We fit out injection moulding cells and keep them running under a service contract, so repairs are at our cost. We need a top-mounted take-out robot, a sprue picker that can also lift small parts out of the open mould.

1. Strokes: 1,200 mm sideways to the drop point, 440 mm along the machine's axis and 800 mm vertically.
2. Payload 2 kg, tool included. Speeds on those strokes: 2, 1.5 and 3 m/s.
3. Hold a 6 mm sprue with at least 30 N and report that it is held. Suction tools must be able to replace the gripper.
4. Return to a taught point within 0.2 mm.
5. It stands on our platen adapter: a face 100 mm square, four M12 threads on a 44 mm square, and two 8 mm dowels 56 mm apart along the machine's axis.
6. Highest point, arm raised, no more than 1.8 m above that face. Beside the mounting, keep 90 mm free under the robot's base for the machine's hoses.
7. Mass below 100 kg. It must hang from one crane hook without anything sliding.
8. Supply: 230 V single phase, 1 kW on average, and air at 6 bar. Dry, warm hall.
9. Euromap 67 interface; stop functions to PL d inside our fence. "Mould area free" must not depend on software. The arm must stay up when power fails, and must stay captive in the robot if its drive breaks.
10. 300 robots a year, at a middling price. Wear parts should be standard items that a fitter changes on site with hand tools.

## Design

The strokes set the layout. A swinging arm is the cheapest picker, but a quarter turn that carries a sprue 1,200 mm needs a radius of 850 mm, sweeps the space beside the machine and has one fixed drop point. I take three straight axes: a traverse along x, a demoulding axis along y and a lift along z.

For the demoulding stroke, a beam could slide through the traverse carriage, but each time it drew back it would stick out 440 mm behind. I fix an 800 mm beam to the carriage and run a small carriage along its side. For the lift, a two-stage arm would be lower, at the price of a second guide and belt. A single 1,430 mm arm tops out 1,610 mm above the adapter, so the 1.8 m limit allows the simpler one.

**What has to be moved**

Adding up the links, the lift moves about 8.2 kg with its payload, the demoulding axis about 23 kg, and the traverse 54 kg. All three run on steel-cord AT5 belts, each clamped at both ends to its beam or to the arm, and the drive climbs along them. An endless belt would need a return strand and a pulley at each end. Screws would have to turn fast over 1.2 m, and racks would need grease above the mould.

Each belt goes round two idlers and a 24-tooth pulley, 120 mm a turn, with a pitch radius of 19.1 mm. With a tenth lost in gearing and belt:

- Traverse: 2.39 N m × 72/22 / 0.0191 m × 0.9 gives about 370 N rated. Without the belt stage it would be barely 125 N before losses. The drive's current limit sets the peak at 540 N, so 540/54 = 10 m/s², a little less with the rotor's own inertia, and 2 m/s is reached in a good 0.2 s.
- Demoulding: 0.64 N m × 4 / 0.0191 m × 0.9 = 120 N rated and 360 N peak, or about 15 m/s² on 23 kg.
- Lift: 1.27 N m × 3 / 0.0191 m × 0.9 = 180 N rated and 540 N peak. The weight takes 80 N of that. At the motor it asks 80 × 0.0191 / 3 = 0.5 N m, against a spring-applied brake of 1.5 N m.

The belts are stretched to 550, 380 and 550 N, above each drive's peak, so no strand goes slack when an axis reverses. Two M5 screws in the plane of the cords pull each end straight.

**Beams, guides and the casting between them**

The traverse beam is a 6063 extrusion, 160 × 120 mm, on one foot. With the carriage at its far left, its middle is 646 mm beyond the foot's edge. The demoulding beam hangs on its left side, so the 54 kg pull about 130 mm further out, at 780 mm. With 9.1 million mm⁴ the beam bends 530 × 780³ / (3 × 70,000 × 9.1 million) = 0.13 mm. A steel tube of that section would weigh three times as much, which item 7 can't afford.

With the demoulding carriage fully out, 23 kg at 0.6 m puts 135 N m across the traverse rails. They are 110 mm apart, so this presses on the front rail with 1.2 kN and pulls up at the rear one as hard, each through two size 20 blocks. Size 15 guides serve the other axes: two rails 150 mm apart on the demoulding beam, one on the arm.

The housing joins carriage and demoulding beam and encloses the servo modules. A weldment would need many plates, jigs and straightening; die casting can't repay its tool at 300 a year. I have it sand cast in A356 with 7 mm walls, a 10 mm floor and a 12 mm wall at the beam. Only roof, foot, root face and earth boss are milled.

Both beams and the arm are extrusions because one die gives cells, lands and thick walls for threads. Carriage plates and drive blocks are milled 6061, boxes are bent sheet. The hood and lift-drive covers are moulded ABS with 1.5 degrees of draft; at this volume their tools are the hardest to justify. Where two dowels join pieces of the robot, or its foot to the adapter, one stands in a round hole and the other in a slot pointing at the first, so hole distances may scatter.

**The arm is the soft link**

The arm is only 56 × 28 mm, to keep the lift light. Fully lowered, its fingertips hang 1,170 mm under the lower guide block. The thin direction, about 70,000 mm⁴, lies along the demoulding stroke: 10 N at the tip moves it 10 × 1,170³ / (3 × 70,000 × 70,000) = 1.1 mm. A 2 kg load at 15 m/s² would therefore sway it about 3 mm, and the arm's own mass adds to that. So with the arm lowered the controller holds the demoulding axis to 6 m/s². That leaves 1.3 mm from the load, and speeding up to 1.5 m/s and braking again takes 1.5² / 6 = 0.375 m of the 0.44 m stroke. Before gripping it waits for the arm to settle, for a time to be found by trial. A deeper arm would cure this but would load every axis; if the wait proves too long, or the arm misses its taught point, it has to come all the same.

**Gripping and catching**

A 16 mm piston at 6 bar gives 121 N, and 88 N remain after spring and friction. Two toggle links spread the fingers' tails. On a 6 mm sprue each finger gets about 1.5 N m, and 1.5 / 0.040 m gives about 37 N at the outermost notch, before friction in the pins. A magnet in the piston tells a switch whether a sprue is held. The spring opens the fingers, so losing air drops the sprue, perhaps into the mould; how the machine is then kept from closing on it has to be settled before release. Suction tools screw to the adapter under the arm, and the vacuum line already ends beside it, in the gripper's cap.

If the lift belt breaks, 8.2 kg can fall 0.8 m, which is 64 J. The plate on top of the arm then lands on a post. I make it of S355 steel, 8 mm thick, so that it bends by roughly 20 mm instead of snapping. The arm should stay captive, but it still falls through its stroke, which may damage a mould. It could also hit a fitter reaching in below, so a spring-closed clamp on the arm's rail must hold it without the belt whenever the gate or a machine guard is open; its holding force, its release and its place have to be worked out, since two plate bolts sit between the guide blocks where it would go, and it adds weight and cost. The model that follows has neither this clamp nor the traverse stops asked for below, and can't be released without both.

The rubber buffers stop an axis at setting-up speed only. The traverse at 2 m/s carries 108 J, and over 10 mm of rubber that would mean about 11 kN. A runaway could be faster still, break the end stop and bring the carriage down, so the traverse needs shock absorbers that take the energy at the motor's top speed and the motor's push, perhaps on a longer beam. The end plates, and the other axes' stops at full speed, have to be checked by calculation.

**Lines and stops**

The control box sits behind the traverse beam. Mains, bus, safety cable and air pass through a wide chain into the hood, then a hose takes motor lines and air to the valve box. A narrow chain leads two tubes and a sensor lead into the arm. Stop buttons, gate and machine guards reach a safety relay on two channels. It also forms "mould area free" from two switches, past all firmware.

**Assembly and service**

The end plates are welded to the bare beam and it is coated. Foot, rails and belt follow, then carriage plate, traverse drive and housing. The demoulding beam is bolted on with its rails, then its carriage and the lift drive. The arm enters its blocks from above, and narrow chain, gripper and covers come last. For transport an M8 screw pins each level axis, the brake holds the lift, and an M16 eye fits a 17 mm hole in the housing's roof.

**Check against the brief**

1. Strokes 1,200, 440 and 800 mm: met, with the buffers still clear at both ends.
2. Payload: met by the drive forces, with 180 N rated on the lift against 80 N of weight; the sway remains open until the arm's settling has been tried. Speeds: to be tested, since the motors must turn at about 3,300, 3,000 and 4,500 rev/min.
3. Grip 37 N and report: met by calculation, friction to be tested. Suction tools: met.
4. 0.2 mm: to be tested, after the arm has settled.
5. Adapter: met, with an 80 mm square foot. One of its dowel holes is a slot, since two round ones would need the 56 mm held to a few hundredths.
6. Height 1,610 mm: met. Free height is 105 mm under the air regulator's drain, the lowest point: met.
7. Mass: my budget was 77 kg and the links add up to about 86 kg; below 100 kg, to be weighed. One hook: to be tested, since it should hang about 8 degrees off plumb.
8. Voltage and air: met. Average power: to be measured. Warm hall: not shown, since the closed hood holds the traverse motor, three servo modules and a braking resistor; their heat has to be worked out for a hall temperature that the buyer must still give.
9. Euromap 67 and the hard-wired signal: met. PL d: to be validated. Power failure: met by the brake. Captive arm: to be tested. Holding the arm above a fitter when its belt breaks, and stopping a runaway traverse: both missed until the clamp and the shock absorbers are designed.
10. Price: not costed. Belts, guides, motors and bearings are standard items; changing the traverse belt under the hood is to be tried. So is changing the traverse guides, for which the carriage must be lifted off. The bearings are pressed in, so idlers and traverse shaft must be stocked with theirs fitted; the gripper's fingers are made parts held by pressed pins, so a whole gripper needs stocking too.

Two more weak spots. The traverse load is about 12 times its motor's inertia, so tuning needs care. And the raised fingertips are only level with the adapter's face: a machine with anything higher in the arm's path needs a taller adapter.

design.py (build123d, millimetres) builds the pieces and their assembly, and ends with product, the parts list, where each made piece names the folder of its shop programs. Its other words: bodies: what moves as one, the first standing still; joins: how the copies of a body hold; joints: a tree, each at 0 in the pose drawn; loops: pins that close a linkage; couples: gears, screws, belts and cables; springs: their two ends; cables: drawn only; order: each copy with the way it comes from, and how far; show: about six seconds of the product at work; stands: false if it is held, hung or bolted down; mounted: what a wall, door or bench holds; yearly: how many are made in a year; spec: the ratings, loads, sizes and flows of such a product; drives: what moves each axis; tools: tool points with their payload; unit: two parts of one bought reducer or screw; tolerances: datums, sizes and fits that matter, by piece. Part 1 of 5:

FILE: design.py
"""Top-entry take-out robot for injection moulding machines: three belt-driven servo axes, 2 kg, sprue gripper.


It stands on the machine's fixed platen and works inside the cell's fence, which guards its open belts and slides."""

import functools
import math
from typing import NamedTuple

from build123d import *


RIGHT, LEFT, BACK, FRONT, UP, DOWN = (1, 0, 0), (-1, 0, 0), (0, 1, 0), (0, -1, 0), (0, 0, 1), (0, 0, -1)

# ---------------------------------------------------------------- screws and their holes
PITCH = {3: 0.5, 4: 0.7, 5: 0.8, 6: 1, 8: 1.25, 10: 1.5}
CLEARANCE = {3: 3.4, 4: 4.5, 5: 5.5, 6: 6.6, 8: 9, 10: 11, 12: 13.5}
COUNTERBORE = {4: 8, 5: 10, 6: 11}
CAP_HEAD = {3: (5.5, 2.5), 4: (7, 3), 5: (8.5, 4), 6: (10, 5), 8: (13, 6), 10: (16, 8)}  # ISO 4762: head, key
CLINCH = {4: (5.4, 7.9, 2), 5: (6.4, 8.7, 2)}  # self-clinching nut: hole, body, height
STANDOFF_D, STANDOFF_H = 4.2, 8
DOWEL_D, DOWEL_L, DOWEL_ROOM = 6, 20, 11  # room: the depth of a blind hole that goes over one
DOWEL_SLOT = (1.5, DOWEL_D + 0.03)  # centres, width: of two dowels, the first locates a piece and the second only clocks it
DOWEL_PRESS = 0.02  # how much smaller a hole is reamed where nothing else keeps its pin in
LEAD_IN = 0.4
DRILL_POINT = 0.3  # height of a 118 degree point, in diameters


class Bore(NamedTuple):
    """A hole from its mouth: drilled d x depth, then tapped, reamed, counterbored or countersunk."""

    at: tuple
    along: tuple
    d: float
    depth: float
    through: bool = True
    tap: float = 0
    pitch: float = 0
    ream: float = 0
    finished: float = 0
    seat_d: float = 0
    seat: float = 0
    sink: float = 0


def plain(d, at, along, depth, through=True):
    return Bore(at, along, d, depth, through)


def clear(m, at, along, depth, seat=0, sunk=False):
    return Bore(at, along, CLEARANCE[m], depth, seat_d=COUNTERBORE[m] if seat else 0, seat=seat, sink=2.24 * m if sunk else 0)


def tapped(m, at, along, depth, through=False, pitch=None):
    pitch = pitch or PITCH[m]
    return Bore(at, along, round(m - pitch, 1), depth if through else depth + 3 * pitch, through, tap=m, pitch=pitch, finished=depth)


def reamed(d, at, along, depth, through=False):
    return Bore(at, along, d - 0.3, depth if through else depth + 0.55, through, ream=d, finished=depth, sink=d + 2 * LEAD_IN)


def running(d, at, along, depth):
    """A reamed hole that turns on a dowel pin, or slips over it."""
    return reamed(d + 0.03, at, along, depth, True)._replace(d=d - 0.3)


def gripping(d, at, along, depth):
    """A reamed through hole that a dowel pin is pressed into."""
    return reamed(d, at, along, depth, True)._replace(ream=d - DOWEL_PRESS)


class Clocking(NamedTuple):
    """The slot for a second dowel, from its mouth; it points at the first dowel."""

    at: tuple
    along: tuple
    depth: float
    first: tuple

    def plane(self):
        return Plane(self.at, Vector(self.first) - Vector(self.at), self.along)


def dowel_pair(first, second, along, depth, through=False):
    """The reamed hole and the slot that go over two dowels."""
    return reamed(DOWEL_D, first, along, depth, through), Clocking(second, along, depth + 0.5 * through, first)


def grid(us, vs):
    return [(u, v) for u in us for v in vs]


def both(size):
    return (-size, size)


def frame(origin, x_dir, z_dir):
    return Location(Plane(origin, x_dir, z_dir))


def spot(place, *point):
    return tuple(round(v, 4) for v in (place * Pos(*point)).position)


def heading(place, way):
    return tuple(round(v, 6) for v in (place * Pos(*way)).position - place.position)


def sin(degrees):
    return math.sin(math.radians(degrees))


def cos(degrees):
    return math.cos(math.radians(degrees))


def tan(degrees):
    return math.tan(math.radians(degrees))


# ---------------------------------------------------------------- the links' frames and strokes
BEAM_TOP = 353  # over the fingertips
CARRIAGE_X = 389
X_FACE, X_MID = 185, 227  # rail face and middle height of the demoulding beam
SLIDE_Y = -305
ARM_FOOT = -187
Z_RANGE, X_RANGE, Y_RANGE = (-985, 215), (-155, 285), (-690, 110)  # strokes of 1200, 440 and 800


# ---------------------------------------------------------------- bought guides, belts, bearings, motors
class Guide(NamedTuple):
    w: float
    h: float
    screw: int
    hole: float
    seat_d: float
    seat: float
    block_w: float
    height: float
    body: float
    length: float
    across: float
    along: float
    thread: float


GUIDE_15 = Guide(15, 15, 4, 4.5, 7.5, 5.3, 34, 28, 39.4, 61.4, 26, 26, 6)  # ISO 12090 size 15
GUIDE_20 = Guide(20, 17.5, 5, 6, 9.5, 8.5, 44, 30, 50.5, 77.5, 32, 36, 8)  # ISO 12090 size 20
RAIL_PITCH, BLOCK_GAP = 60, 4.5
RAIL_SEAT, SEAT_PLAY = 1, 0.3  # every rail lies in a milled seat; a size 15 rail is pushed against one flank of it


def block_holes(guide):
    return grid(both(guide.along / 2), both(guide.across / 2))


BELT_PITCH, BELT_BACK, BELT_TOOTH, BELT_CORD, TOOTH_TIP, TOOTH_ROOT = 5, 1.5, 1.2, 0.61, 2.5, 3.6  # AT5
BELT_W, X_BELT_W, STAGE_BELT_W, PULLEY_W, X_PULLEY_W, PULLEY_FLANGE = 25, 20, 16, 28, 23, 1
TEETH, WHEEL_TEETH, PINION_TEETH = 24, 72, 22
BEARING_6000, BEARING_6302 = (10, 15.1, 26, 8), (15, 23.7, 42, 13)  # bore, inner ring, outside, width


class Motor(NamedTuple):
    """A servo motor on the usual 60 or 80 mm flange."""

    w: float
    pilot: float
    circle: float
    screw: int
    shaft_d: float
    shaft: float
    rotor_d: float
    rotor_l: float
    length: float


X_SERVO, Y_SERVO = [Motor(60, 50, 70, 5, 14, 30, 30, 46, length) for length in (100, 126)]
Z_SERVO = Motor(80, 70, 90, 6, 19, 35, 44, 52, 108)  # the traverse's 54 kg act on it with 12 times its rotor's inertia
MOTOR_FLANGE, PILOT_H, PILOT_SEAT = 8, 3, 3.2
GEAR_D, GEAR_PILOT, GEAR_CIRCLE, GEAR_SHAFT_D, GEAR_SHAFT = 70, 52, 62, 16, 36  # size 70 planetary output flange; the belt pulls on its shaft with 1100 N
GEAR_FLOOR, GEAR_WAY, GEAR_ADAPTER = 6, 24, 30  # the wall that carries a gearbox, the shaft's way through it, the motor's flange
X_GEAR_L, Y_GEAR_L, X_RATIO, Y_RATIO = 105, 76, 4, 3
HUB_D, HUB_SCREW_X, HUB_SCREW_Z = 34, 11.5, 14  # the gearbox's clamp hub
KEY_L, KEYS = 16, {15: (5, 2), 16: (5, 2), 19: (6, 2.5)}  # DIN 6885, by shaft: width, and how far it stands proud
BUFFER_D, BUFFER_L, BUFFER_STUD = 18, 15, 8  # stops an axis at setting-up speed; at full speed the drives brake it


def flange_holes(circle):
    return grid(both(circle / 2 * cos(45)), both(circle / 2 * sin(45)))


GEAR_HOLES = flange_holes(GEAR_CIRCLE)


def tip_radius(teeth):
    return teeth * BELT_PITCH / math.pi / 2 - BELT_CORD


# The draw screws stretch the belts to 550 N (Z), 380 N (X) and 550 N (Y), more than their drives' peak pull, so that no strand goes slack.
# Idlers and pins are the same on all three axes
IDLER_D, IDLER_W, IDLER_WAIST, IDLER_PRESS = 40, 26, 23, 0.015  # 40 is the least that the cords bear on the belt's back; the seats are N7 for rings that turn under load
PIN_D, PIN_PRESS, PIN_FOOT, PIN_COLLAR_D, PIN_COLLAR, PIN_END, PIN_GROOVE_D, PIN_GROOVE = 10, 0.035, 13, 14, 3, 3, 8, 1.05
DRIVE_FACE = IDLER_W / 2 + PIN_COLLAR  # from a belt's middle to the face that carries its wheels

# Belt ends (origin: on the belt's back, at the clamp's mouth). Six screws beside the belt draw the toothed plate down on the anchor's lands.
# Two draw screws in the plane of the cords pull the heel straight; a nut clamps each to the wall that it passes
GRIP_L, GRIP_T, GRIP_SQUEEZE, GROOVE_W, GROOVE_DEPTH = 40, 5, 0.1, 3.7, 1.3
ANCHOR_L, ANCHOR_T, ANCHOR_HEEL, ANCHOR_SIDE, ANCHOR_RELIEF, BELT_PLAY = 55, 6, 10, 6, 2, 0.5
ANCHOR_LAND, CORDS = BELT_BACK - GRIP_SQUEEZE, BELT_BACK - BELT_CORD  # under the belt's back
CLAMP_SCREWS, DRAW_INSET, DRAW_NUT = (5, 20, 35), 2, (5, 8, 2.5)  # ISO 4035 M5
GROOVES = [BELT_PITCH * (k + 0.5) for k in range(GRIP_L // BELT_PITCH)]


def clamp_holes(width):
    return [clear(3, (x, ANCHOR_T, z), FRONT, ANCHOR_T + ANCHOR_LAND) for x, z in grid(CLAMP_SCREWS, both((width + ANCHOR_SIDE) / 2))]


def grip_holes(width):
    return [tapped(3, (h.at[0], 0, h.at[2]), FRONT, GRIP_T, True) for h in clamp_holes(width)]


def draw_lines(width):
    return both(width / 2 - DRAW_INSET)


def heel_holes(width):
    return [tapped(5, (ANCHOR_L, -CORDS, z), LEFT, ANCHOR_HEEL, True) for z in draw_lines(width)]


class Omega(NamedTuple):
    """A belt's way round two idlers and a pulley: x along the belt, y off its back, z across it."""

    idlers: tuple
    pulley: float
    width: float


# Where a belt passes itself, 6.6 (Z), 3 (X) and 4.1 (Y) stay free between the tips of its teeth
Z_OMEGA, X_OMEGA, Y_OMEGA = Omega((-26, 26), 88, BELT_W), Omega((-1, 48), 66, X_BELT_W), Omega((40, 112), 71, BELT_W)


def pin_holes(place, omega, depth=PIN_FOOT + 1, through=False):
    return [reamed(PIN_D, spot(place, u, IDLER_D / 2, -DRIVE_FACE), heading(place, DOWN), depth, through) for u in omega.idlers]


def gear_screws(place, omega):
    return [clear(5, spot(place, u, omega.pulley + v, -DRIVE_FACE), heading(place, DOWN), GEAR_FLOOR, sunk=True) for u, v in GEAR_HOLES]


# ---------------------------------------------------------------- traverse beam (origin: middle of its top)
BEAM_L, BEAM_W, BEAM_H, BEAM_R, END_T, END_R = 1600, 160, 120, 8, 8, 4
BEAM_CUT = BEAM_L - 2 * END_T
BEAM_WALL, BEAM_REAR, BEAM_DECK, BEAM_FLOOR, BEAM_WEB_Y = 5, 8, 10, 8, 36
Z_RAIL_Y, Z_RAIL_L, Z_SEAT_W = 55, 1560, 20.2
Z_RAIL_SCREWS = [RAIL_PITCH * (k + 0.5) - Z_RAIL_L / 2 for k in range(Z_RAIL_L // RAIL_PITCH)]
LIFT_D, LIFT_X, LIFT_Z = 34, 768, -78
Z_BELT_Z, Z_BELT_SPAN = 24, 1430
TAB_W, TAB_H, Z_BUFFER_Y, Z_BUFFER_Z = 92, 38, 26, 15
END_DRAW = [clear(5, (END_T, y, Z_BELT_Z - CORDS), LEFT, END_T) for y in draw_lines(BELT_W)]
END_BUFFER = [tapped(6, (0, Z_BUFFER_Y, Z_BUFFER_Z), RIGHT, END_T, True)]

# Foot: a solid block in a milled seat. Four M12 go down through the deck's window, a steel plate, the beam's floor and the block into the
# adapter that suits the machine's platen; two dowels at each end of the block hold the beam's direction
FOOT_X, FOOT_W, FOOT_R, FOOT_L = 90, 80, 4, 124
FOOT_SEAT, FOOT_SEAT_DEPTH, FOOT_WINDOW, POCKET_R = (88, 88), 0.5, (88, 65), 8
FOOT_PLATE, FOOT_PLATE_T, FOOT_SQUARE, FOOT_SPREAD, ADAPTER_DOWEL = (80, 62), 12, 44, 28, 8
FOOT_TOP, FOOT_FLOOR = FOOT_SEAT_DEPTH - BEAM_H, BEAM_FLOOR - FOOT_SEAT_DEPTH
FOOT_BOLTS_AT = grid(both(FOOT_SQUARE / 2), both(FOOT_SQUARE / 2))
FOOT_SCREWS = [clear(10, (x, 0, FOOT_PLATE_T), DOWN, FOOT_PLATE_T) for x in both(FOOT_SPREAD)]
FOOT_PLATE_HOLES = [*FOOT_SCREWS, *[clear(12, (x, y, FOOT_PLATE_T), DOWN, FOOT_PLATE_T) for x, y in FOOT_BOLTS_AT]]
FOOT_DOWELS = [reamed(DOWEL_D, (0, y, 0), DOWN, DOWEL_L - FOOT_FLOOR + 0.5) for y in both(FOOT_SPREAD)]
FOOT_HOLES = [
    *FOOT_DOWELS, *[tapped(10, (h.at[0], 0, 0), DOWN, 18) for h in FOOT_SCREWS], *[clear(12, (x, y, 0), DOWN, FOOT_L) for x, y in FOOT_BOLTS_AT],
    reamed(ADAPTER_DOWEL, (0, -FOOT_SPREAD, -FOOT_L), UP, 16),
]
FOOT_SLOT = Clocking((0, FOOT_SPREAD, -FOOT_L), UP, 16, (0, -FOOT_SPREAD, -FOOT_L))  # for the adapter's second dowel
BEAM_DOWEL, BEAM_SLOT = dowel_pair(*[(FOOT_X, h.at[1], FOOT_TOP) for h in FOOT_DOWELS], UP, FOOT_FLOOR, True)
BEAM_FOOT_HOLES = [*[plain(h.d, (FOOT_X + h.at[0], h.at[1], FOOT_TOP), UP, FOOT_FLOOR) for h in FOOT_PLATE_HOLES], BEAM_DOWEL]

# For transport an M8 screw pins each of the two level axes, the traverse at PARK_X and the demoulding axis fully in. The centre of
# gravity then lies 250 below and nearly plumb under the front hole in the housing's roof, which takes an M16 lifting eye with its nut
PARK_X, Z_LOCK_AT, X_LOCK_AT = -40, (60, -28), (45, -15)
CAM_X, CAM_Y, CAM_L, CAM_W, CAM_T = -415, -26, 500, 14, 3  # marks where the arm may go down outside the machine
CAM_HOLES = [clear(3, (x, 0, CAM_T), DOWN, CAM_T, sunk=True) for x in (-230, 0, 230)]

# Control box behind the beam (origin: lower left corner of its back, on the beam)
BOX_X, BOX_L, BOX_D, BOX_H, BOX_T, BOX_LIP = -650, 550, 140, 144, 2, 20
BOX_HOLES = [clear(5, (x, BOX_T, z), FRONT, BOX_T) for x, z in grid((50, 275, 500), (25, 95))]
BOX_NUTS = [plain(CLINCH[4][0], (x, y, BOX_H - 14), way, BOX_T) for x, way in ((BOX_T, LEFT), (BOX_L - BOX_T, RIGHT)) for y in (25, BOX_D - 25)]
BOX_NUTS += [plain(CLINCH[4][0], (x, BOX_D - BOX_T, 13), BACK, BOX_T) for x in (100, BOX_L - 100)]
LID_SCREWS = [clear(4, tuple(p + 2 * BOX_T * w for p, w in zip(h.at, h.along)), tuple(-w for w in h.along), BOX_T) for h in BOX_NUTS]
FILTER, SUPPLY, RELAY = (85, 55, 40), (130, 50, 80), (45, 100, 80)
FILTER_AT, SUPPLY_AT, RELAY_AT = (85, 45), (205, 103), (320, 70)
BOX_UNITS = [(FILTER_AT, FILTER), (SUPPLY_AT, SUPPLY), (RELAY_AT, RELAY)]
UNIT_INSET = 10
UNIT_SCREWS = [clear(4, (x + dx, y, 0), UP, BOX_T) for (x, y), size in BOX_UNITS for dx in both(size[0] / 2 - UNIT_INSET)]
BOARD_T, BOARD_HOLE, BOARD_INSET, BOARD_R = 1.6, 3.2, 5, 3
CPU_BOARD, CPU_AT = (160, 110), (440, 70)


def board_holes(size):
    return grid(both(size[0] / 2 - BOARD_INSET), both(size[1] / 2 - BOARD_INSET))


CPU_POSTS = [plain(STANDOFF_D, (CPU_AT[0] + x, CPU_AT[1] + y, 0), UP, BOX_T) for x, y in board_holes(CPU_BOARD)]
EARTH_STUD, LID_STUD, EARTH_STUD_L = plain(4, (85, 88, 0), UP, BOX_T), plain(4, (60, 122, BOX_H + BOX_T), DOWN, BOX_T), 12
GLAND_THREAD, GLAND_FLATS = 16, 20
GLANDS = [plain(GLAND_THREAD + 0.3, (BOX_L, y, 72), LEFT, BOX_T) for y in (52, 78, 104, 26)]  # air, bus, mains, safety lines
INLET_D, INLETS = 24, [plain(24.3, (0, y, z), RIGHT, BOX_T) for y, z in ((45, 75), (100, 75), (72, 38))]  # mains, pendant, the fence's gate
E67_AT, E67, E67_BODY, E67_WINDOW = (85, 80), (102, 57, 24), 82, (74, 48)  # Euromap 67: a 50-pole Han D insert in a size 32 A panel housing
E67_SCREWS = grid(both(46), both(21))
E67_HOLES = [clear(4, (E67_AT[0] + x, E67_AT[1] + y, BOX_H + BOX_T), DOWN, BOX_T) for x, y in E67_SCREWS]
AIR_INLET = plain(13.5, (235, 60, BOX_H + BOX_T), DOWN, BOX_T)

# Filter regulator beside the box, where knob and drain are in reach (origin: on the beam, level with its ports)
REGULATOR_X, REGULATOR_Y, REGULATOR_Z, REGULATOR_PORT, REGULATOR_T = -25, GLANDS[0].at[1], GLANDS[0].at[2] - BEAM_H, 38, 2.5
REGULATOR_HOLES = [clear(5, (x, REGULATOR_T, 22), FRONT, REGULATOR_T) for x in both(28)]

# Wide chain and its tray (origin: left end, under its floor, on the beam)
TRAY_X, TRAY_L, TRAY_W, TRAY_T, TRAY_BACK, TRAY_RIM = 20, 700, 116, 2, 48, 20


class Chain(NamedTuple):
    pitch: float
    bend: float
    w: float
    h: float
    wall: float
    bar: float
    bar_t: float
    disc: float
    pin: float
    straight: int
    hinges: int
    end: float
    floor: float
    screw: int


Z_CHAIN = Chain(52, 18, 60, 38, 6, 20, 3, 14, 12, 11, 26, 55, 5, 5)
Y_CHAIN = Chain(21, 22.5, 23, 22, 3.2, 10, 2, 8, 7, 18, 30, 34, 4, 4)
CHAIN_SWING, CHAIN_LIFT = (-7, 30), 0.5  # what a link allows; how far the end pieces stand proud
BRACKET_SWING = (-1, CHAIN_SWING[1])  # the narrow chain's last link lies against its bracket
Z_CHAIN_AT = (134, 158, -48)
TRAY_Z = Z_CHAIN_AT[2] - Z_CHAIN.h / 2 - CHAIN_LIFT - TRAY_T


def chain_rise(chain):
    return chain.pitch / sin(chain.bend / 2)


def chain_lead(chain):
    """How far the moving end lies ahead of the fixed one, as drawn."""
    return chain.pitch * (2 * chain.straight + 180 / chain.bend - chain.hinges - 1)


def chain_screws(chain):
    """Distances from the hinge of an end piece to its two screws."""
    return (chain.end - 2 * chain.screw - 12, chain.end - chain.screw - 2)


TRAY_HOLES = [clear(5, (x, TRAY_T, TRAY_BACK - 10), FRONT, TRAY_T) for x in (20, 240, 460, 680)]
TRAY_CHAIN = [clear(5, (Z_CHAIN_AT[0] - TRAY_X - x, Z_CHAIN_AT[1] - BEAM_W / 2, 0), UP, TRAY_T) for x in chain_screws(Z_CHAIN)]
BEAM_RAIL_HOLES = [tapped(5, (x, y, -RAIL_SEAT), DOWN, BEAM_DECK - RAIL_SEAT, True) for y in both(Z_RAIL_Y) for x in Z_RAIL_SCREWS]
Z_LOCK = clear(8, (PARK_X + Z_LOCK_AT[0], Z_LOCK_AT[1], 0), DOWN, BEAM_WALL)
BEAM_HOLES = [
    *BEAM_RAIL_HOLES, *BEAM_FOOT_HOLES, Z_LOCK,
    *[tapped(3, (CAM_X + h.at[0], CAM_Y, 0), DOWN, BEAM_WALL, True) for h in CAM_HOLES],
    *[tapped(5, (BOX_X + h.at[0], BEAM_W / 2, h.at[2] - BEAM_H), FRONT, BEAM_REAR, True) for h in BOX_HOLES],
    *[tapped(5, (TRAY_X + h.at[0], BEAM_W / 2, TRAY_Z + h.at[2]), FRONT, BEAM_REAR, True) for h in TRAY_HOLES],
    *[tapped(5, (REGULATOR_X + h.at[0], BEAM_W / 2, REGULATOR_Z + h.at[2]), FRONT, BEAM_REAR, True) for h in REGULATOR_HOLES],
]
LIFT_HOLES = [plain(LIFT_D, (x, y, LIFT_Z), way, wall) for x in both(LIFT_X) for y, way, wall in ((-BEAM_W / 2, BACK, BEAM_WALL), (BEAM_W / 2, FRONT, BEAM_REAR))]

# ---------------------------------------------------------------- Z carriage (origin: between the blocks, level with the beam's top)
Z_BLOCK_X = 125
PLATE_Z, PLATE_T, PLATE_L, PLATE_Y = GUIDE_20.height - RAIL_SEAT, 15, 322, (-78, 104)
DECK = PLATE_Z + PLATE_T
CHANNEL_W, CHANNEL_TOP = 39, 35  # passes over the belt's anchors
Z_DRIVE = frame((0, 0, Z_BELT_Z), RIGHT, FRONT)
DRIVE_W, DRIVE_T, DRIVE_FEET, FEET_T, DRIVE_NECK, DRIVE_WEB, DRIVE_TOP = 84, 44, 128, 14, 140, 10, 256
Z_SHAFT_Z, STAGE_CENTRES = Z_BELT_Z + Z_OMEGA.pulley, 99.5  # closed belt of 450
DRIVE_BACK = DRIVE_FACE + DRIVE_T
SHAFT_LIP, LIP_D, Z_SHAFT_D, Z_SHAFT_COLLAR, STAGE_GAP, STAGE_W = 3, 36, 15, 21, 2, 20
Z_SEAT_D = Z_SHAFT_D + 0.006  # the bearings' seats are ground to k6 for rings that turn under load
STAGE_MID = DRIVE_BACK + STAGE_GAP + STAGE_W / 2
RETAINER, RETAINER_T, RETAINER_SCREW = (80, 50), 1.5, 34
RETAINER_HOLES = [clear(4, (x, 0, RETAINER_T), DOWN, RETAINER_T) for x in both(RETAINER_SCREW)]
FEET_X = DRIVE_FEET / 2 - 9
DRIVE_BOLTS = [clear(6, (x, y, DECK + FEET_T), DOWN, FEET_T) for x, y in grid(both(FEET_X), (DRIVE_FACE + 8, DRIVE_BACK - 8))]
Z_MOTOR_Z, MOTOR_SHIFT = Z_SHAFT_Z + STAGE_CENTRES, 3  # the motor slides in slots to stretch the stage belt
NUT_SLOT, NUT_SLOT_DEPTH = (7, 10.2), 5  # keeps an M6 nut from turning
Z_MOTOR_SCREWS = [(u, Z_MOTOR_Z + v) for u, v in flange_holes(Z_SERVO.circle)]
DRIVE_HOLES = [*DRIVE_BOLTS, *pin_holes(Z_DRIVE, Z_OMEGA), *[tapped(4, (x, DRIVE_FACE, Z_SHAFT_Z), BACK, 9) for x in both(RETAINER_SCREW)]]
WINDOW_IDLERS, WINDOW_TONGUE = (50, -21), (DRIVE_W / 2 + 0.2, DRIVE_BACK + 0.2)  # half width and edge
WINDOW_R, WINDOW_RELIEF = 4.5, 3  # the rear corners are relieved for the block's square tongue
DOG_FACE, DOG_L, DOG_W, DOG_H, DOG_Y = 164, 36, 13, 23, Z_BUFFER_Y
DOG_HOLES = [tapped(5, (-x, 0, 0), DOWN, 11) for x in (12, 28)]
DOGS = [Rot(0, 0, turn) * Pos(DOG_FACE, DOG_Y, PLATE_Z) for turn in (0, 180)]
SWITCH_AT, SWITCH_L, SWITCH_GAP = (-60, CAM_Y), 50, 1
HOUSING_BOLTS_AT, HOUSING_DOWELS_AT = [(-88, -28), (-88, 88), (86, -52), (86, 84)], [(-120, 88), (110, -27)]
PLATE_BLOCK_HOLES = [clear(5, (x + u, y + v, DECK), DOWN, PLATE_T, seat=5.5) for x, y in grid(both(Z_BLOCK_X), both(Z_RAIL_Y)) for u, v in block_holes(GUIDE_20)]
PLATE_DOG_HOLES = [clear(5, (*spot(dog, *h.at)[:2], DECK), DOWN, PLATE_T, seat=7) for dog in DOGS for h in DOG_HOLES]
PLATE_DOWELS = [reamed(DOWEL_D, (x, y, DECK), DOWN, 10) for x, y in HOUSING_DOWELS_AT]
PLATE_HOLES = [
    *PLATE_BLOCK_HOLES, *PLATE_DOG_HOLES, *PLATE_DOWELS,
    *[tapped(8, (x, y, DECK), DOWN, PLATE_T, True) for x, y in (*HOUSING_BOLTS_AT, Z_LOCK_AT)],
    *[tapped(6, (*h.at[:2], DECK), DOWN, PLATE_T, True) for h in DRIVE_BOLTS],
    tapped(8, (*SWITCH_AT, DECK), DOWN, PLATE_T, True, 1),
]

# Cast housing and moulded cover
HOOD_LEFT, HOOD_CREASE, HOOD_TOP, HOOD_FRONT, HOOD_BACK, HOOD_CORNER = X_FACE - CARRIAGE_X, -60, 398, -90, 118, -56
HOOD_MID = (HOOD_FRONT + HOOD_BACK) / 2
HOOD_R, HOOD_WAIST, HOOD_TUCK, HOOD_DRAFT = 18, 87, 14, 1.5
HOOD_WALL, HOOD_ROOF, HOOD_FLOOR, HOOD_END, FLOOR_WINDOW, CORE_R = 7, 8, 10, 12, 70, 3
SEAM = [(HOOD_CREASE, 391), (92, 242), (166, HOOD_WAIST), (169, DECK)]
SEAM_GAP, COVER_T, COVER_TUCK = 1.5, 3, 15
COVER_BROW, COVER_BROW_R, COVER_BELLY, COVER_NOSE, COVER_CHIN = (72, 389), 40, (159, 245), 209, 177
SCOOPS = [[(128, 337), (105, 318), (112, 288), (166, 254)], [(186, 226), (162, 205), (167, 176), (208, 128)]]
SCOOP_R, SCOOP_BLEND, CHIN_BLEND = (10, 40), 10, 5
ARCH_R, ARCH_FOOT, ARCH_TOP = 520, COVER_CHIN - 2, COVER_NOSE - 6  # the chin is hollowed to an arch: its middle at the lower edge and at the waist
COVER_SLOPE = math.degrees(math.atan2(HOOD_TOP - COVER_BROW[1], COVER_BROW[0] - HOOD_CREASE))
CHIN_SLOPE, ARCH_SLOPE = [math.degrees(math.atan2(HOOD_WAIST - DECK, reach)) for reach in (COVER_NOSE - COVER_CHIN, ARCH_TOP - ARCH_FOOT)]
LUG_W, LUG_T, KNOB_X, WASHER = 28, 12, -32, (6.4, 12, 0, 1.6)  # ISO 7089 M6
COVER_SCREWS = [
    clear(6, (KNOB_X, HOOD_MID, HOOD_TOP - (KNOB_X - HOOD_CREASE) * tan(COVER_SLOPE)), (-sin(COVER_SLOPE), 0, -cos(COVER_SLOPE)), COVER_T),
    clear(6, ((ARCH_TOP + ARCH_FOOT) / 2, HOOD_MID, (HOOD_WAIST + DECK) / 2), (-sin(ARCH_SLOPE), 0, cos(ARCH_SLOPE)), COVER_T),
]
LUG_HOLES = [tapped(6, tuple(p + (COVER_T + 0.1) * w for p, w in zip(h.at, h.along)), h.along, LUG_T, True) for h in COVER_SCREWS]
HOOD_SKEW = math.degrees(math.atan2(HOOD_CORNER - HOOD_FRONT, HOOD_CREASE - HOOD_LEFT))
SKEW_FACE = frame((HOOD_LEFT, HOOD_CORNER, 0), (cos(HOOD_SKEW), -sin(HOOD_SKEW), 0), (-sin(HOOD_SKEW), -cos(HOOD_SKEW), 0))
RECESS_AT, RECESS, RECESS_DEPTH, RECESS_DRAFT = (19, 336), (26, 84), 2, 20
SKIRT_X, SKIRT_GAP = (-60, 60), 3  # the front of the foot is relieved between its bolts
EARTH_BOSS_D, EARTH_BOSS_H = 14, 1  # milled and kept free of powder, so that the earth screw bears on flat, bare metal
EARTH_FOOT = SKEW_FACE * Pos(RECESS_AT[0], RECESS_AT[1] + 32, -RECESS_DEPTH)
EARTH_HOLE = [tapped(5, spot(EARTH_FOOT, 0, 0, EARTH_BOSS_H), heading(SKEW_FACE, DOWN), HOOD_WALL - RECESS_DEPTH + EARTH_BOSS_H, True)]
FLOOR_TONGUE = (-158, 28)  # the window reaches on under the hose, where the casting is first clamped
HOSE_D, HOSE_THREAD, HOSE_HOLE, HOSE_BORE, FITTING_D, FITTING_H, HOSE_X = 54, 50, 50.5, 42, 66, 50, -131  # M50 x 1.5 conduit fitting
PORT_AT, PORT_D = (-84, 291), 44  # the wide chain's lines enter here
X_RAIL_Z = 75
ROOT_BOLTS_AT, ROOT_DOWELS_AT = grid((-25, 30, 90), both(X_RAIL_Z)), [(0, -X_RAIL_Z), (58, X_RAIL_Z)]
SERVO, SERVO_Y, SERVO_TAB = (84, 40, 100), (-18, 28, 74), 56
RESISTOR, RESISTOR_AT, RESISTOR_TAB = (16, 100, 36), (32, 340), 56
TERMINAL, TERMINAL_AT, TERMINAL_TAB = (100, 30, 30), (30, 108), 56  # shares out the safety lines
WALL_X = HOOD_LEFT + HOOD_END
ROOT_BOLTS = [clear(8, (WALL_X, y, X_MID + z), LEFT, HOOD_END) for y, z in ROOT_BOLTS_AT]
HOUSING_BOLTS = [clear(8, (x, y, DECK + HOOD_FLOOR), DOWN, HOOD_FLOOR) for x, y in HOUSING_BOLTS_AT]
WALL_HOLES_AT = [*grid(SERVO_Y, (X_MID - SERVO_TAB, X_MID + SERVO_TAB)), *[(y + dy, z) for (y, z), tab in ((RESISTOR_AT, RESISTOR_TAB), (TERMINAL_AT, TERMINAL_TAB)) for dy in both(tab)]]
WALL_HOLES = [tapped(4, (WALL_X, y, z), LEFT, HOOD_END, True) for y, z in WALL_HOLES_AT]
ROOF_HOLE_D = 17
ROOF_HOLES = [plain(ROOF_HOLE_D, (x, y, HOOD_TOP), DOWN, HOOD_ROOF) for x, y in HOUSING_BOLTS_AT[:2]]  # a driver's way to the bolts under the roof
SHELF_T, SHELF_X, SHELF_LEG, SHELF_W = 3, (-140, -14), 45, 74
SHELF_TOP = Z_CHAIN_AT[2] + chain_rise(Z_CHAIN) - Z_CHAIN.h / 2 - CHAIN_LIFT
Z_CHAIN_END = Z_CHAIN_AT[0] + chain_lead(Z_CHAIN) - CARRIAGE_X
SHELF_HOLES = [clear(5, (x, SHELF_T, z), FRONT, SHELF_T) for x, z in grid((-128, -72), (-20, -36))]
SHELF_CHAIN = [clear(5, (Z_CHAIN_END - x, Z_CHAIN_AT[1] - HOOD_BACK, -SHELF_T), UP, SHELF_T) for x in chain_screws(Z_CHAIN)]
FLOOR_DOWEL, FLOOR_SLOT = dowel_pair(*[h.at for h in PLATE_DOWELS], UP, HOOD_FLOOR, True)
ROOT_DOWEL, ROOT_SLOT = dowel_pair(*[(HOOD_LEFT, y, X_MID + z) for y, z in ROOT_DOWELS_AT], RIGHT, HOOD_END, True)
HOUSING_HOLES = [*ROOT_BOLTS, *HOUSING_BOLTS, *WALL_HOLES, *ROOF_HOLES, FLOOR_DOWEL, ROOT_DOWEL, *LUG_HOLES, *EARTH_HOLE]
HOUSING_HOLES += [tapped(5, (h.at[0], HOOD_BACK, SHELF_TOP + h.at[2]), FRONT, HOOD_WALL, True) for h in SHELF_HOLES]

# ---------------------------------------------------------------- demoulding beam (origin: rail face, middle height, over the traverse's middle)
X_TIP, X_ROOT, X_BEAM_W, X_BEAM_H, X_BEAM_R, X_RELIEF, X_RELIEF_H = -700, 100, 90, 174, 8, 1, 110
X_WALL, X_DECK, X_LAND, X_WEB, X_WEB_Z, X_STOCK = 5, 7, 12, 3, 30, 0.5
X_CELL = (-X_BEAM_W + X_WALL, -X_RELIEF - X_WALL, X_WEB_Z - X_WEB / 2)
X_RAIL_L, X_RAIL_END = 635, 20
X_RAIL_SCREWS = [X_RAIL_END + RAIL_PITCH * k for k in range(X_RAIL_L // RAIL_PITCH + 1)]
X_SEAT_W = GUIDE_15.w + SEAT_PLAY
X_SEAT_Y, X_SEAT_Z = (X_TIP - 8, X_TIP + X_RAIL_L + 1), [z + SEAT_PLAY / 2 for z in both(X_RAIL_Z)]
CAP_T, CAP_R, CAP_SPIGOT, CAP_SCREW = 6, 2, 14, 8
CAP_HOLES = [tapped(4, (x, CAP_SCREW, 0), way, 10) for x, way in ((X_CELL[0] + 0.2, RIGHT), (X_CELL[1] - 0.2, LEFT))]
CAP_SCREWS = [clear(4, (x, y, 0), way, X_WALL, sunk=True) for y in (X_TIP + CAP_SCREW, X_ROOT - CAP_SCREW) for x, way in ((-X_BEAM_W, RIGHT), (-X_RELIEF, LEFT))]
X_BELT_X, X_BELT_Z, X_BELT_START, X_BELT_SPAN = -70, 105, -627, 650
BRACKET_T, ROOT_T, BRACKET_H, BRACKET_SEAT, BRACKET_SET, BRACKET_BOSS = 10, 14, 33, 14, 2, 41  # origin: on the beam's top and the belt's back, under the draw screws' heads
BRACKET_DOWEL_X = 10  # a dowel close beside the belt takes its pull, so that the bracket can't turn on its screws
TIP_DRAW, ROOT_DRAW = [[clear(5, (x, 0, X_BELT_Z - X_BEAM_H / 2 + z), BACK, t) for z in draw_lines(X_BELT_W)] for x, t in ((-CORDS, BRACKET_T), (CORDS, ROOT_T))]
TIP_SCREWS = [clear(5, (34, y, BRACKET_H), DOWN, BRACKET_H, seat=BRACKET_SEAT) for y in (10, 30)]
TIP_BUFFER = [tapped(6, (50, BRACKET_BOSS, X_BELT_Z - X_BEAM_H / 2), FRONT, 10)]
ROOT_SCREWS = [clear(5, (x, ROOT_T / 2, BRACKET_H), DOWN, BRACKET_H, seat=BRACKET_SEAT) for x in (-22, -40)]
TIP_BRACKET = Pos(X_BELT_X, X_TIP + BRACKET_SET, X_BEAM_H / 2)
ROOT_BRACKET = Pos(X_BELT_X, X_ROOT - BRACKET_SET, X_BEAM_H / 2) * Rot(0, 0, 180)
TIP_DOWEL, ROOT_BRACKET_DOWEL = [reamed(DOWEL_D, (x, t / 2, 0), UP, DOWEL_ROOM) for x, t in ((BRACKET_DOWEL_X, BRACKET_T), (-BRACKET_DOWEL_X, ROOT_T))]
X_DECK_DOWELS = [gripping(DOWEL_D, spot(place, *h.at), DOWN, X_DECK) for place, h in ((TIP_BRACKET, TIP_DOWEL), (ROOT_BRACKET, ROOT_BRACKET_DOWEL))]
X_ROOT_DOWELS = [reamed(DOWEL_D, (0, y, z), LEFT, X_LAND, True) for y, z in ROOT_DOWELS_AT]
X_BEAM_HOLES = [
    *CAP_SCREWS, *X_ROOT_DOWELS, *X_DECK_DOWELS, clear(8, (-X_RELIEF, SLIDE_Y - X_RANGE[0] + X_LOCK_AT[0], X_LOCK_AT[1]), LEFT, X_WALL),
    *[tapped(4, (-RAIL_SEAT, X_TIP + y, z), LEFT, X_LAND - RAIL_SEAT, True) for y, z in grid(X_RAIL_SCREWS, both(X_RAIL_Z))],
    *[tapped(8, (0, y, z), LEFT, X_LAND, True) for y, z in ROOT_BOLTS_AT],
    *[tapped(5, spot(place, *h.at[:2], 0), DOWN, X_DECK, True) for place, holes in ((TIP_BRACKET, TIP_SCREWS), (ROOT_BRACKET, ROOT_SCREWS)) for h in holes],
]

# ---------------------------------------------------------------- X carriage (origin: on the X blocks, in their middle)
GUIDE_RISE = GUIDE_15.height - RAIL_SEAT
SLIDE_X = X_FACE + GUIDE_RISE
SLIDE_T, SLIDE_HALF, SLIDE_BACK, SLIDE_BOTTOM, X_BLOCK_Y = 20, 57, 61, -97, 32
SLIDE_TOP = X_BELT_Z + DRIVE_FACE
Y_PLATE_T, Y_PLATE_BACK, Y_PLATE_Z, Y_BLOCK_Z, Y_RAIL_Y = 23, 30, (-115, 251), (-69, 82), -37
Y_FACE = SLIDE_T + Y_PLATE_T
ARM_W, ARM_T, ARM_L, ARM_R = 56, 28, 1430, 4
ARM_X = Y_FACE + GUIDE_RISE + ARM_W / 2
Y_BELT_Y = ARM_T / 2 + 0.5 + GRIP_T + BELT_BACK  # from the arm's middle to the belt's back
X_DRIVE = frame((X_BELT_X - GUIDE_RISE, -7, X_BELT_Z), BACK, DOWN)
Y_PULLEY_Z = 263
Y_DRIVE = frame((ARM_X, Y_RAIL_Y + Y_BELT_Y, Y_PULLEY_Z), DOWN, RIGHT)
X_GEAR_AT, Y_GEAR_AT = spot(X_DRIVE, 0, X_OMEGA.pulley, 0)[:2], spot(Y_DRIVE, 0, Y_OMEGA.pulley, 0)[1:]
MOTOR_PLATE_T, MOTOR_PLATE_LEFT, MOTOR_PLATE_FRONT = 16, -137, -47
MOTOR_PLATE_TOP = SLIDE_TOP + MOTOR_PLATE_T
ANCHOR_WAY, ANCHOR_WAY_DEPTH = (-82, -20), 2  # the plate's corner passes over the belt's anchor
Y_BOLTS_AT, Y_DOWELS_AT = [(-38, -20), (-38, 41), (0, -75), (0, 75)], [(0, -40), (0, 40)]
SLIDE_BLOCK_HOLES = [clear(4, (SLIDE_T, y + u, z + v), LEFT, SLIDE_T, seat=4.5) for y, z in grid(both(X_BLOCK_Y), both(X_RAIL_Z)) for u, v in block_holes(GUIDE_15)]
SLIDE_DOWELS = [reamed(DOWEL_D, (SLIDE_T, y, z), LEFT, 10) for y, z in Y_DOWELS_AT]
SLIDE_DOWELS += [reamed(DOWEL_D, (SLIDE_T / 2, y, SLIDE_TOP), DOWN, 10) for y in (-20, 32)]
SLIDE_BUFFER = [tapped(6, (SLIDE_T / 2, SLIDE_BACK, 0), FRONT, 10)]
MOTOR_PLATE_BOLTS = [clear(6, (SLIDE_T / 2, y, MOTOR_PLATE_TOP), DOWN, MOTOR_PLATE_T, seat=6.5) for y in (-36, 6, 47)]
SLIDE_HOLES = [*SLIDE_BLOCK_HOLES, *SLIDE_DOWELS, *SLIDE_BUFFER, *[tapped(6, (SLIDE_T, y, z), LEFT, SLIDE_T, True) for y, z in Y_BOLTS_AT]]
X_LOCK = tapped(8, (SLIDE_T, *X_LOCK_AT), LEFT, SLIDE_T, True)
SLIDE_HOLES += [*[tapped(6, (*h.at[:2], SLIDE_TOP), DOWN, 13) for h in MOTOR_PLATE_BOLTS], X_LOCK]
GUARD_X, GUARD_T, GUARD_H = (-75, -1), 12, 27
GUARD_SCREWS = [clear(5, (x, MOTOR_PLATE_FRONT + GUARD_T / 2, MOTOR_PLATE_TOP), DOWN, MOTOR_PLATE_T) for x in (-69, -7)]
GUARD_HOLES = [tapped(5, (h.at[0], h.at[1] - MOTOR_PLATE_FRONT, 0), DOWN, 12) for h in GUARD_SCREWS]

# Valve box (origin: outside of its wall, on the motor plate's edge)
VALVE_T, VALVE_D, VALVE_Y, VALVE_Z, VALVE_ROOF, VALVE_FRONT, VALVE_GAP = 2, 104, (-17, 83), (103, 342), 12, 70, 0.3
VALVE_COVER_T, VALVE_COVER_FRONT, VALVE_COVER_BACK = 2, 48, 78
VALVE_COVER_X = -VALVE_D - 2 * VALVE_COVER_T - VALVE_GAP
VALVE_MID = sum(VALVE_Y) / 2
ROOF_HOSE = frame((-59, VALVE_MID, VALVE_Z[1] - 59 * tan(VALVE_ROOF)), (cos(VALVE_ROOF), 0, sin(VALVE_ROOF)), (-sin(VALVE_ROOF), 0, cos(VALVE_ROOF)))
WINDOW_AT, WINDOW_D, GROMMET_BORE = (14, 222), 34, 28
POST_W, POST_D, POST_H, POST_Y = 16, 20, 61, -3
POST_SCREWS = [clear(5, (POST_W, 0, z), LEFT, POST_W) for z in (23, 49)]
POST_HOLES = [*POST_SCREWS, tapped(6, (POST_W / 2, 0, 0), UP, 13)]
POST_BOLT = [clear(6, (MOTOR_PLATE_LEFT + POST_W / 2, POST_Y, SLIDE_TOP), UP, MOTOR_PLATE_T, sunk=True)]
VALVE_FOOT = [clear(5, (-VALVE_T, y, SLIDE_TOP + MOTOR_PLATE_T / 2), RIGHT, VALVE_T) for y in (18, 46)]
VALVE_NUTS_5 = [plain(CLINCH[5][0], (-VALVE_T, POST_Y, MOTOR_PLATE_TOP + h.at[2]), RIGHT, VALVE_T) for h in POST_SCREWS]
VALVE_NUTS_4 = [plain(CLINCH[4][0], (x, y, z), way, VALVE_T) for x, y, way, zs in ((-61, VALVE_Y[0] + VALVE_T, FRONT, (125, 302)), (-90, VALVE_Y[1] - VALVE_T, BACK, (125, 195))) for z in zs]
VALVE_COVER_SCREWS = [clear(4, tuple(p + (VALVE_T + VALVE_COVER_T) * w for p, w in zip(h.at, h.along)), tuple(-w for w in h.along), VALVE_COVER_T) for h in VALVE_NUTS_4]
VALVES, VALVES_AT, VENTURI, VENTURI_AT = (50, 32, 46), (30, 168), (50, 18, 60), (62, 168)
VALVE_UNIT_SCREWS = [clear(4, (0, y, z + dz), LEFT, VALVE_T) for (y, z), size in ((VALVES_AT, VALVES), (VENTURI_AT, VENTURI)) for dz in both(size[0] / 2 - UNIT_INSET)]
IO_BOARD, IO_AT = (80, 84), (-54, 256)
IO_POSTS = [plain(STANDOFF_D, (IO_AT[0] + x, VALVE_Y[1], IO_AT[1] + z), FRONT, VALVE_T) for x, z in board_holes(IO_BOARD)]
VALVE_SPARES = [plain(5, (-24, VALVE_Y[0], z), BACK, VALVE_T) for z in (278, 320)]  # unused in this build
VALVE_BOX_HOLES = [*VALVE_FOOT, *VALVE_NUTS_5, *VALVE_NUTS_4, *VALVE_UNIT_SCREWS, *IO_POSTS, *VALVE_SPARES]
VALVE_BOX_HOLES += [plain(WINDOW_D, (0, *WINDOW_AT), LEFT, VALVE_T), plain(HOSE_HOLE, spot(ROOF_HOSE, 0, 0, 0), heading(ROOF_HOSE, DOWN), VALVE_T)]
X_GEAR_SCREWS = gear_screws(X_DRIVE, X_OMEGA)
MOTOR_PLATE_DOWEL, MOTOR_PLATE_SLOT = dowel_pair(*[h.at for h in SLIDE_DOWELS[2:]], UP, DOWEL_ROOM)
MOTOR_PLATE_HOLES = [*MOTOR_PLATE_BOLTS, *GUARD_SCREWS, *POST_BOLT, *X_GEAR_SCREWS, *pin_holes(X_DRIVE, X_OMEGA, MOTOR_PLATE_T, True), MOTOR_PLATE_DOWEL]
MOTOR_PLATE_HOLES += [tapped(5, (MOTOR_PLATE_LEFT, *h.at[1:]), RIGHT, 11) for h in VALVE_FOOT]

# Y drive: a block under a moulded cover with a lobe round the pulley
LOBE_R, Y_COVER_X, Y_COVER_Z, Y_COVER_Y, Y_COVER_KNEE, Y_COVER_BROW = 46, (59, 137), -87, (-15, 33), 140, 243
Y_COVER_T, Y_COVER_R, Y_COVER_DRAFT, Y_SLOT_X, Y_SLOT_Y, Y_SLOT_TOP, Y_SLOT_DRAFT = 2.5, 6, 1.5, 128, 9, 266, 3.5
Y_BLOCK_T = ARM_X - DRIVE_FACE - Y_FACE
Y_BLOCK_INSET, Y_TAIL_Y, Y_HEAD_Z = Y_COVER_T + 0.8, 11, 128
Y_BLOCK_BOLTS = [clear(6, (Y_FACE + Y_BLOCK_T, y, z), LEFT, Y_BLOCK_T, seat=18) for y, z in ((0, 193), (20, 122), (20, -55))]
Y_BLOCK_DOWELS = [reamed(DOWEL_D, (Y_FACE, y, z), LEFT, 10) for y, z in ((20, 205), (20, 10))]
Y_COVER_SCREW_X = 76
Y_COVER_INSET = (Y_COVER_SCREW_X - Y_COVER_X[0]) * tan(Y_COVER_DRAFT)
Y_COVER_WAY = (-sin(Y_COVER_DRAFT), -cos(Y_COVER_DRAFT), 0)
Y_COVER_SCREWS = [clear(4, (Y_COVER_SCREW_X, Y_COVER_Y[1] - Y_COVER_INSET, z), Y_COVER_WAY, Y_COVER_T) for z in (-30, 35, 100)]
Y_GEAR_SCREWS = gear_screws(Y_DRIVE, Y_OMEGA)
Y_BLOCK_DOWEL, Y_BLOCK_SLOT = dowel_pair(*[h.at for h in Y_BLOCK_DOWELS], RIGHT, DOWEL_ROOM)
Y_BLOCK_HOLES = [*Y_BLOCK_BOLTS, *Y_GEAR_SCREWS, *pin_holes(Y_DRIVE, Y_OMEGA), Y_BLOCK_DOWEL]
Y_BLOCK_HOLES += [tapped(4, tuple(p + (Y_BLOCK_INSET - Y_COVER_INSET) * w for p, w in zip(h.at, h.along)), h.along, 9) for h in Y_COVER_SCREWS]
Y_PLATE_MID = SLIDE_T + Y_PLATE_T / 2
Y_PLATE_BOLTS = [clear(6, (Y_FACE, y, z), LEFT, Y_PLATE_T, seat=9) for y, z in Y_BOLTS_AT]
Y_GUIDE_HOLES = [clear(4, (SLIDE_T, Y_RAIL_Y + v, z + u), RIGHT, Y_PLATE_T, seat=7.5) for z in Y_BLOCK_Z for u, v in block_holes(GUIDE_15)]
STOP_POST_X, STOP_POST_H = 34, 55
STOP_POST = [tapped(8, (STOP_POST_X, Y_RAIL_Y, Y_PLATE_Z[1]), DOWN, 14)]
UP_SWITCH_AT = (4, -106)
JUNCTION, JUNCTION_Z, JUNCTION_SCREW = (26, 9, 47), 13, 14

# Narrow chain and its guide (origin: on the Y plate's front edge)
Y_CHAIN_AT = (36, -73.5, 230)
GUIDE_T, GUIDE_Z, GUIDE_TAB, GUIDE_LEG, GUIDE_W = 2, (172, 385), 105, 26, 31
GUIDE_X = Y_CHAIN_AT[0] - Y_CHAIN.h / 2 - CHAIN_LIFT - GUIDE_T
GUIDE_HOLES = [clear(4, (Y_PLATE_MID + 4 - GUIDE_X, -GUIDE_T, z), BACK, GUIDE_T) for z in (115, 241)]
GUIDE_ACCESS = plain(8.5, (GUIDE_HOLES[1].at[0], -GUIDE_W, GUIDE_HOLES[1].at[2]), BACK, GUIDE_T)  # for the upper screw

GUIDE_CHAIN = [clear(4, (0, Y_CHAIN_AT[1] + SLIDE_HALF, Y_CHAIN_AT[2] - z), RIGHT, GUIDE_T) for z in chain_screws(Y_CHAIN)]
Y_PLATE_DOWEL, Y_PLATE_SLOT = dowel_pair(*[h.at for h in SLIDE_DOWELS[:2]], RIGHT, DOWEL_ROOM)
Y_PLATE_HOLES = [
    *Y_PLATE_BOLTS, *Y_GUIDE_HOLES, *Y_BLOCK_DOWELS, *STOP_POST, Y_PLATE_DOWEL,
    *[tapped(6, (Y_FACE, *h.at[1:]), LEFT, 16) for h in Y_BLOCK_BOLTS],
    *[tapped(4, (GUIDE_X + h.at[0], -SLIDE_HALF, h.at[2]), BACK, 9) for h in GUIDE_HOLES],
    *[tapped(4, (Y_PLATE_MID, -SLIDE_HALF, JUNCTION_Z + z), BACK, 9) for z in both(JUNCTION_SCREW)],
    tapped(8, (SLIDE_T, *UP_SWITCH_AT), RIGHT, Y_PLATE_T, True, 1),
]

# ---------------------------------------------------------------- vertical arm (origin: middle of its foot)
ARM_SIDE, ARM_FRONT, ARM_BACK, ARM_SPINE, ARM_SPINE_W = 7, 3.5, 2.5, 6.5, 15  # the spine carries the stop arm and the belt's lug
Y_RAIL_L, Y_RAIL_FOOT = 1260, 105
Y_RAIL_SCREWS = [RAIL_PITCH * (k + 0.5) for k in range(Y_RAIL_L // RAIL_PITCH)]
Y_SEAT_W, Y_SEAT_Z = GUIDE_15.w + SEAT_PLAY, (Y_RAIL_FOOT - 1, Y_RAIL_FOOT + Y_RAIL_L + 1)
Y_BELT_FOOT, Y_BELT_SPAN = 309, 1060
SPARE_HOLES = (288, 373, 393, 479, 499, 585)  # unused in this build
TOP_T, TOP_LUG, TOP_LUG_W = 8, 29, 34  # the top plate is steel: if the belt breaks, it bends and catches the arm
TOP_REACH = ARM_X - STOP_POST_X + BUFFER_D / 2
TOP_SCREWS = [clear(4, (x, y, TOP_T), DOWN, TOP_T, sunk=True) for x, y in grid(both((ARM_W - ARM_SIDE) / 2), both(7))]
TOP_DRAW = [clear(5, (x, Y_BELT_Y - CORDS, TOP_T), DOWN, TOP_T) for x in draw_lines(BELT_W)]
TOP_BUFFER = [tapped(6, (STOP_POST_X - ARM_X, 0, 0), UP, TOP_T, True)]

# Stop arm and belt lug (origin: the lower edge of each, on the arm's back). Dowels take the buffer's blow and the belt's pull
STOP_Z, STOP_T, STOP_H, STOP_PAD_W, STOP_WEB_H, STOP_R = 149, 13, 66, 25, 28, 8.5
STOP_BOSS, STOP_BOSS_H, STOP_FINGER = (-77, -57, -22), 15, (-53, -45, 32)
STOP_SLEEVE = (5.3, 9, 21)  # the sleeves let the screws clamp on the arm's spine
STOP_HOLES = [tapped(5, (0, 0, z), BACK, STOP_T, True) for z in (10, 30)]
STOP_DOWELS = [reamed(DOWEL_D, (0, 0, z), BACK, STOP_T, True) for z in (20, 58)]
STOP_BUFFER = [tapped(6, (Y_PLATE_MID - ARM_X, -12, STOP_BOSS_H), DOWN, STOP_BOSS_H, True)]
STOP_SCREWS = [clear(5, (0, ARM_T / 2 - ARM_SPINE, STOP_Z + h.at[2]), BACK, ARM_SPINE) for h in STOP_HOLES]
BELT_LUG_W, BELT_LUG_H = 32, 30
BELT_LUG_Z = Y_BELT_FOOT - ANCHOR_L - BELT_LUG_H
BELT_LUG_SCREWS = [clear(5, (0, STOP_T, z), FRONT, STOP_T) for z in (5, BELT_LUG_H - 5)]
BELT_LUG_DOWELS = [reamed(DOWEL_D, (0, 0, BELT_LUG_H / 2), BACK, STOP_T, True)]
BELT_LUG_DRAW = [clear(5, (x, Y_BELT_Y - CORDS - ARM_T / 2, 0), UP, BELT_LUG_H) for x in draw_lines(BELT_W)]
ARM_DOWEL, ARM_SLOT = dowel_pair(*[(0, ARM_T / 2, STOP_Z + h.at[2]) for h in STOP_DOWELS], FRONT, ARM_SPINE, True)
ARM_DOWELS = [ARM_DOWEL, *[reamed(DOWEL_D, (0, ARM_T / 2, BELT_LUG_Z + h.at[2]), FRONT, ARM_SPINE, True) for h in BELT_LUG_DOWELS]]
DUCT_T, DUCT_Y, DUCT_Z, DUCT_CHIN, DUCT_WALL, DUCT_PORT_Z, DUCT_PORT_D = 33, (-52, 15), (823, 1045), 32, 3, 853, 16
Y_CHAIN_END = Y_CHAIN_AT[2] + chain_lead(Y_CHAIN) + X_MID - ARM_FOOT
DUCT_CHAIN_Y = Y_CHAIN_AT[1] - Y_RAIL_Y
DUCT_FLOOR = ARM_X - Y_CHAIN_AT[0] + ARM_W / 2
DUCT_DEPTH = chain_rise(Y_CHAIN) + Y_CHAIN.h / 2 + CHAIN_LIFT - DUCT_FLOOR
DUCT_SCREWS = [clear(4, (DUCT_T, 4, z), LEFT, DUCT_T, seat=9) for z in (883, 1034)]
DUCT_CHAIN = [clear(4, (DUCT_T, DUCT_CHAIN_Y, Y_CHAIN_END - z), LEFT, DUCT_T - DUCT_DEPTH) for z in chain_screws(Y_CHAIN)]
DUCT_TIE = plain(9, (DUCT_T, -30, 880), LEFT, DUCT_T - DUCT_DEPTH)  # for a cable tie
LEAD_PORTS, LEAD_PORT_D = (95, 250), 11
ADAPTER_T, ADAPTER_NECK, ADAPTER_PLUG, ADAPTER_W, ADAPTER_Z = 8, 41.6, 60, 60, (-50, -24)
ADAPTER_Y = -ARM_T / 2 + ARM_FRONT
ARM_ADAPTER = [clear(5, (x, -ARM_T / 2, 17), BACK, ARM_FRONT) for x in both(13)]
ADAPTER_SCREWS, ADAPTER_SLOT = [clear(5, (x, 0, -38), BACK, ADAPTER_T) for x in both(15)], (12, 6)
ADAPTER_HOLES = [tapped(5, (h.at[0], 0, h.at[2]), BACK, ADAPTER_T, True) for h in ARM_ADAPTER]
ARM_PORTS = [plain(d, (ARM_W / 2, 0, z), LEFT, ARM_SIDE) for d, z in ((DUCT_PORT_D, DUCT_PORT_Z), *[(LEAD_PORT_D, z) for z in LEAD_PORTS])]
ARM_HOLES = [
    *ARM_ADAPTER, *[plain(10, (0, -ARM_T / 2, h.at[2]), BACK, ARM_FRONT) for h in STOP_SCREWS], *STOP_SCREWS, *ARM_DOWELS,
    *[tapped(5, (0, ARM_T / 2, BELT_LUG_Z + h.at[2]), FRONT, ARM_SPINE, True) for h in BELT_LUG_SCREWS],
    *[tapped(4, (RAIL_SEAT - ARM_W / 2, 0, Y_RAIL_FOOT + z), RIGHT, ARM_SIDE - RAIL_SEAT, True) for z in Y_RAIL_SCREWS],
    *[tapped(4, (*h.at[:2], ARM_L), DOWN, 14) for h in TOP_SCREWS],
    *[tapped(4, (ARM_W / 2, *h.at[1:]), LEFT, ARM_SIDE, True) for h in DUCT_SCREWS],
    *[plain(4.2, (0, -ARM_T / 2, z), BACK, ARM_FRONT) for z in SPARE_HOLES],
    *ARM_PORTS,
]

# ---------------------------------------------------------------- sprue gripper (origin: between the finger pivots, on the piston's axis)
JAW_W, JAW_T, JAW_TOP, JAW_TIP, JAW_TAPER, JAW_NOSE = 46, 22, 92, -10, 12, 22
JAW_PLATE_TOP, JAW_PLATE_T = 46, 3
CHAMBER_MOUTH, CHAMBER_W, CHAMBER_TOP, CHAMBER_T = 30, 36, 34, 15
PIVOT_X, PIVOT_D, JAW_ANGLE = 7.5, 4, 18
FINGER_L, FINGER_W, FINGER_T, FINGER_HUB, FINGER_FACE, FINGER_TEETH = 48, 9, 14.6, 5.5, 7.45, (28, 34, 40)
SERRATION, SERRATION_PITCH, SERRATIONS, SERRATION_END = 0.6, 1.4, 9, 20  # sharp ridges across the demoulding pull
SERRATION_Y = [SERRATION_PITCH * (k - (SERRATIONS - 1) / 2) for k in range(SERRATIONS)]
TAIL_AT, TAIL_R = (-6, 20), 3.4  # from the finger's pivot
LINK_L, LINK_R, LINK_T, LINK_X, LINK_PIN, SLIT_W, SLIT_REACH = 11.2, 2.6, 3, 2.8, (2.5, 14), 3.2, 3.2  # two toggle links spread the tails; the chamber's walls keep their pins in
BORE_D, BORE_FLOOR, ROD_D, HEAD_H, HEAD_PLAY, MAGNET = 16, 52, 12, 10, 0.06, (10, 3)
PISTON_RING, CAP_RING, RING_GROOVE = (13, 1.5), (17, 1.5), (13.4, 2)  # O-rings: bore, cord; groove: root, width
CAP_SEAT, JAW_CAP_T = (20, 1.15), 10
SPRING_WIRE, SPRING_D, SPRING_COILS, SPRING_FREE = 1.2, 15, 8, 55
SPRING_FITTED = JAW_TOP - HEAD_H - BORE_FLOOR
GRIPPER_Z = -118


def toggle(opening):
    """A link's angle off the piston's axis, and the height of its pin in the rod, with the fingers opened so far."""
    x, z = TAIL_AT
    across = PIVOT_X - x * cos(opening) - z * sin(opening) - LINK_X
    angle = math.degrees(math.asin(across / LINK_L))
    return angle, z * cos(opening) - x * sin(opening) + LINK_L * cos(angle)


(LINK_OPEN, ROD_PIN_Z), (LINK_SHUT, ROD_PIN_SHUT) = toggle(JAW_ANGLE), toggle(0)
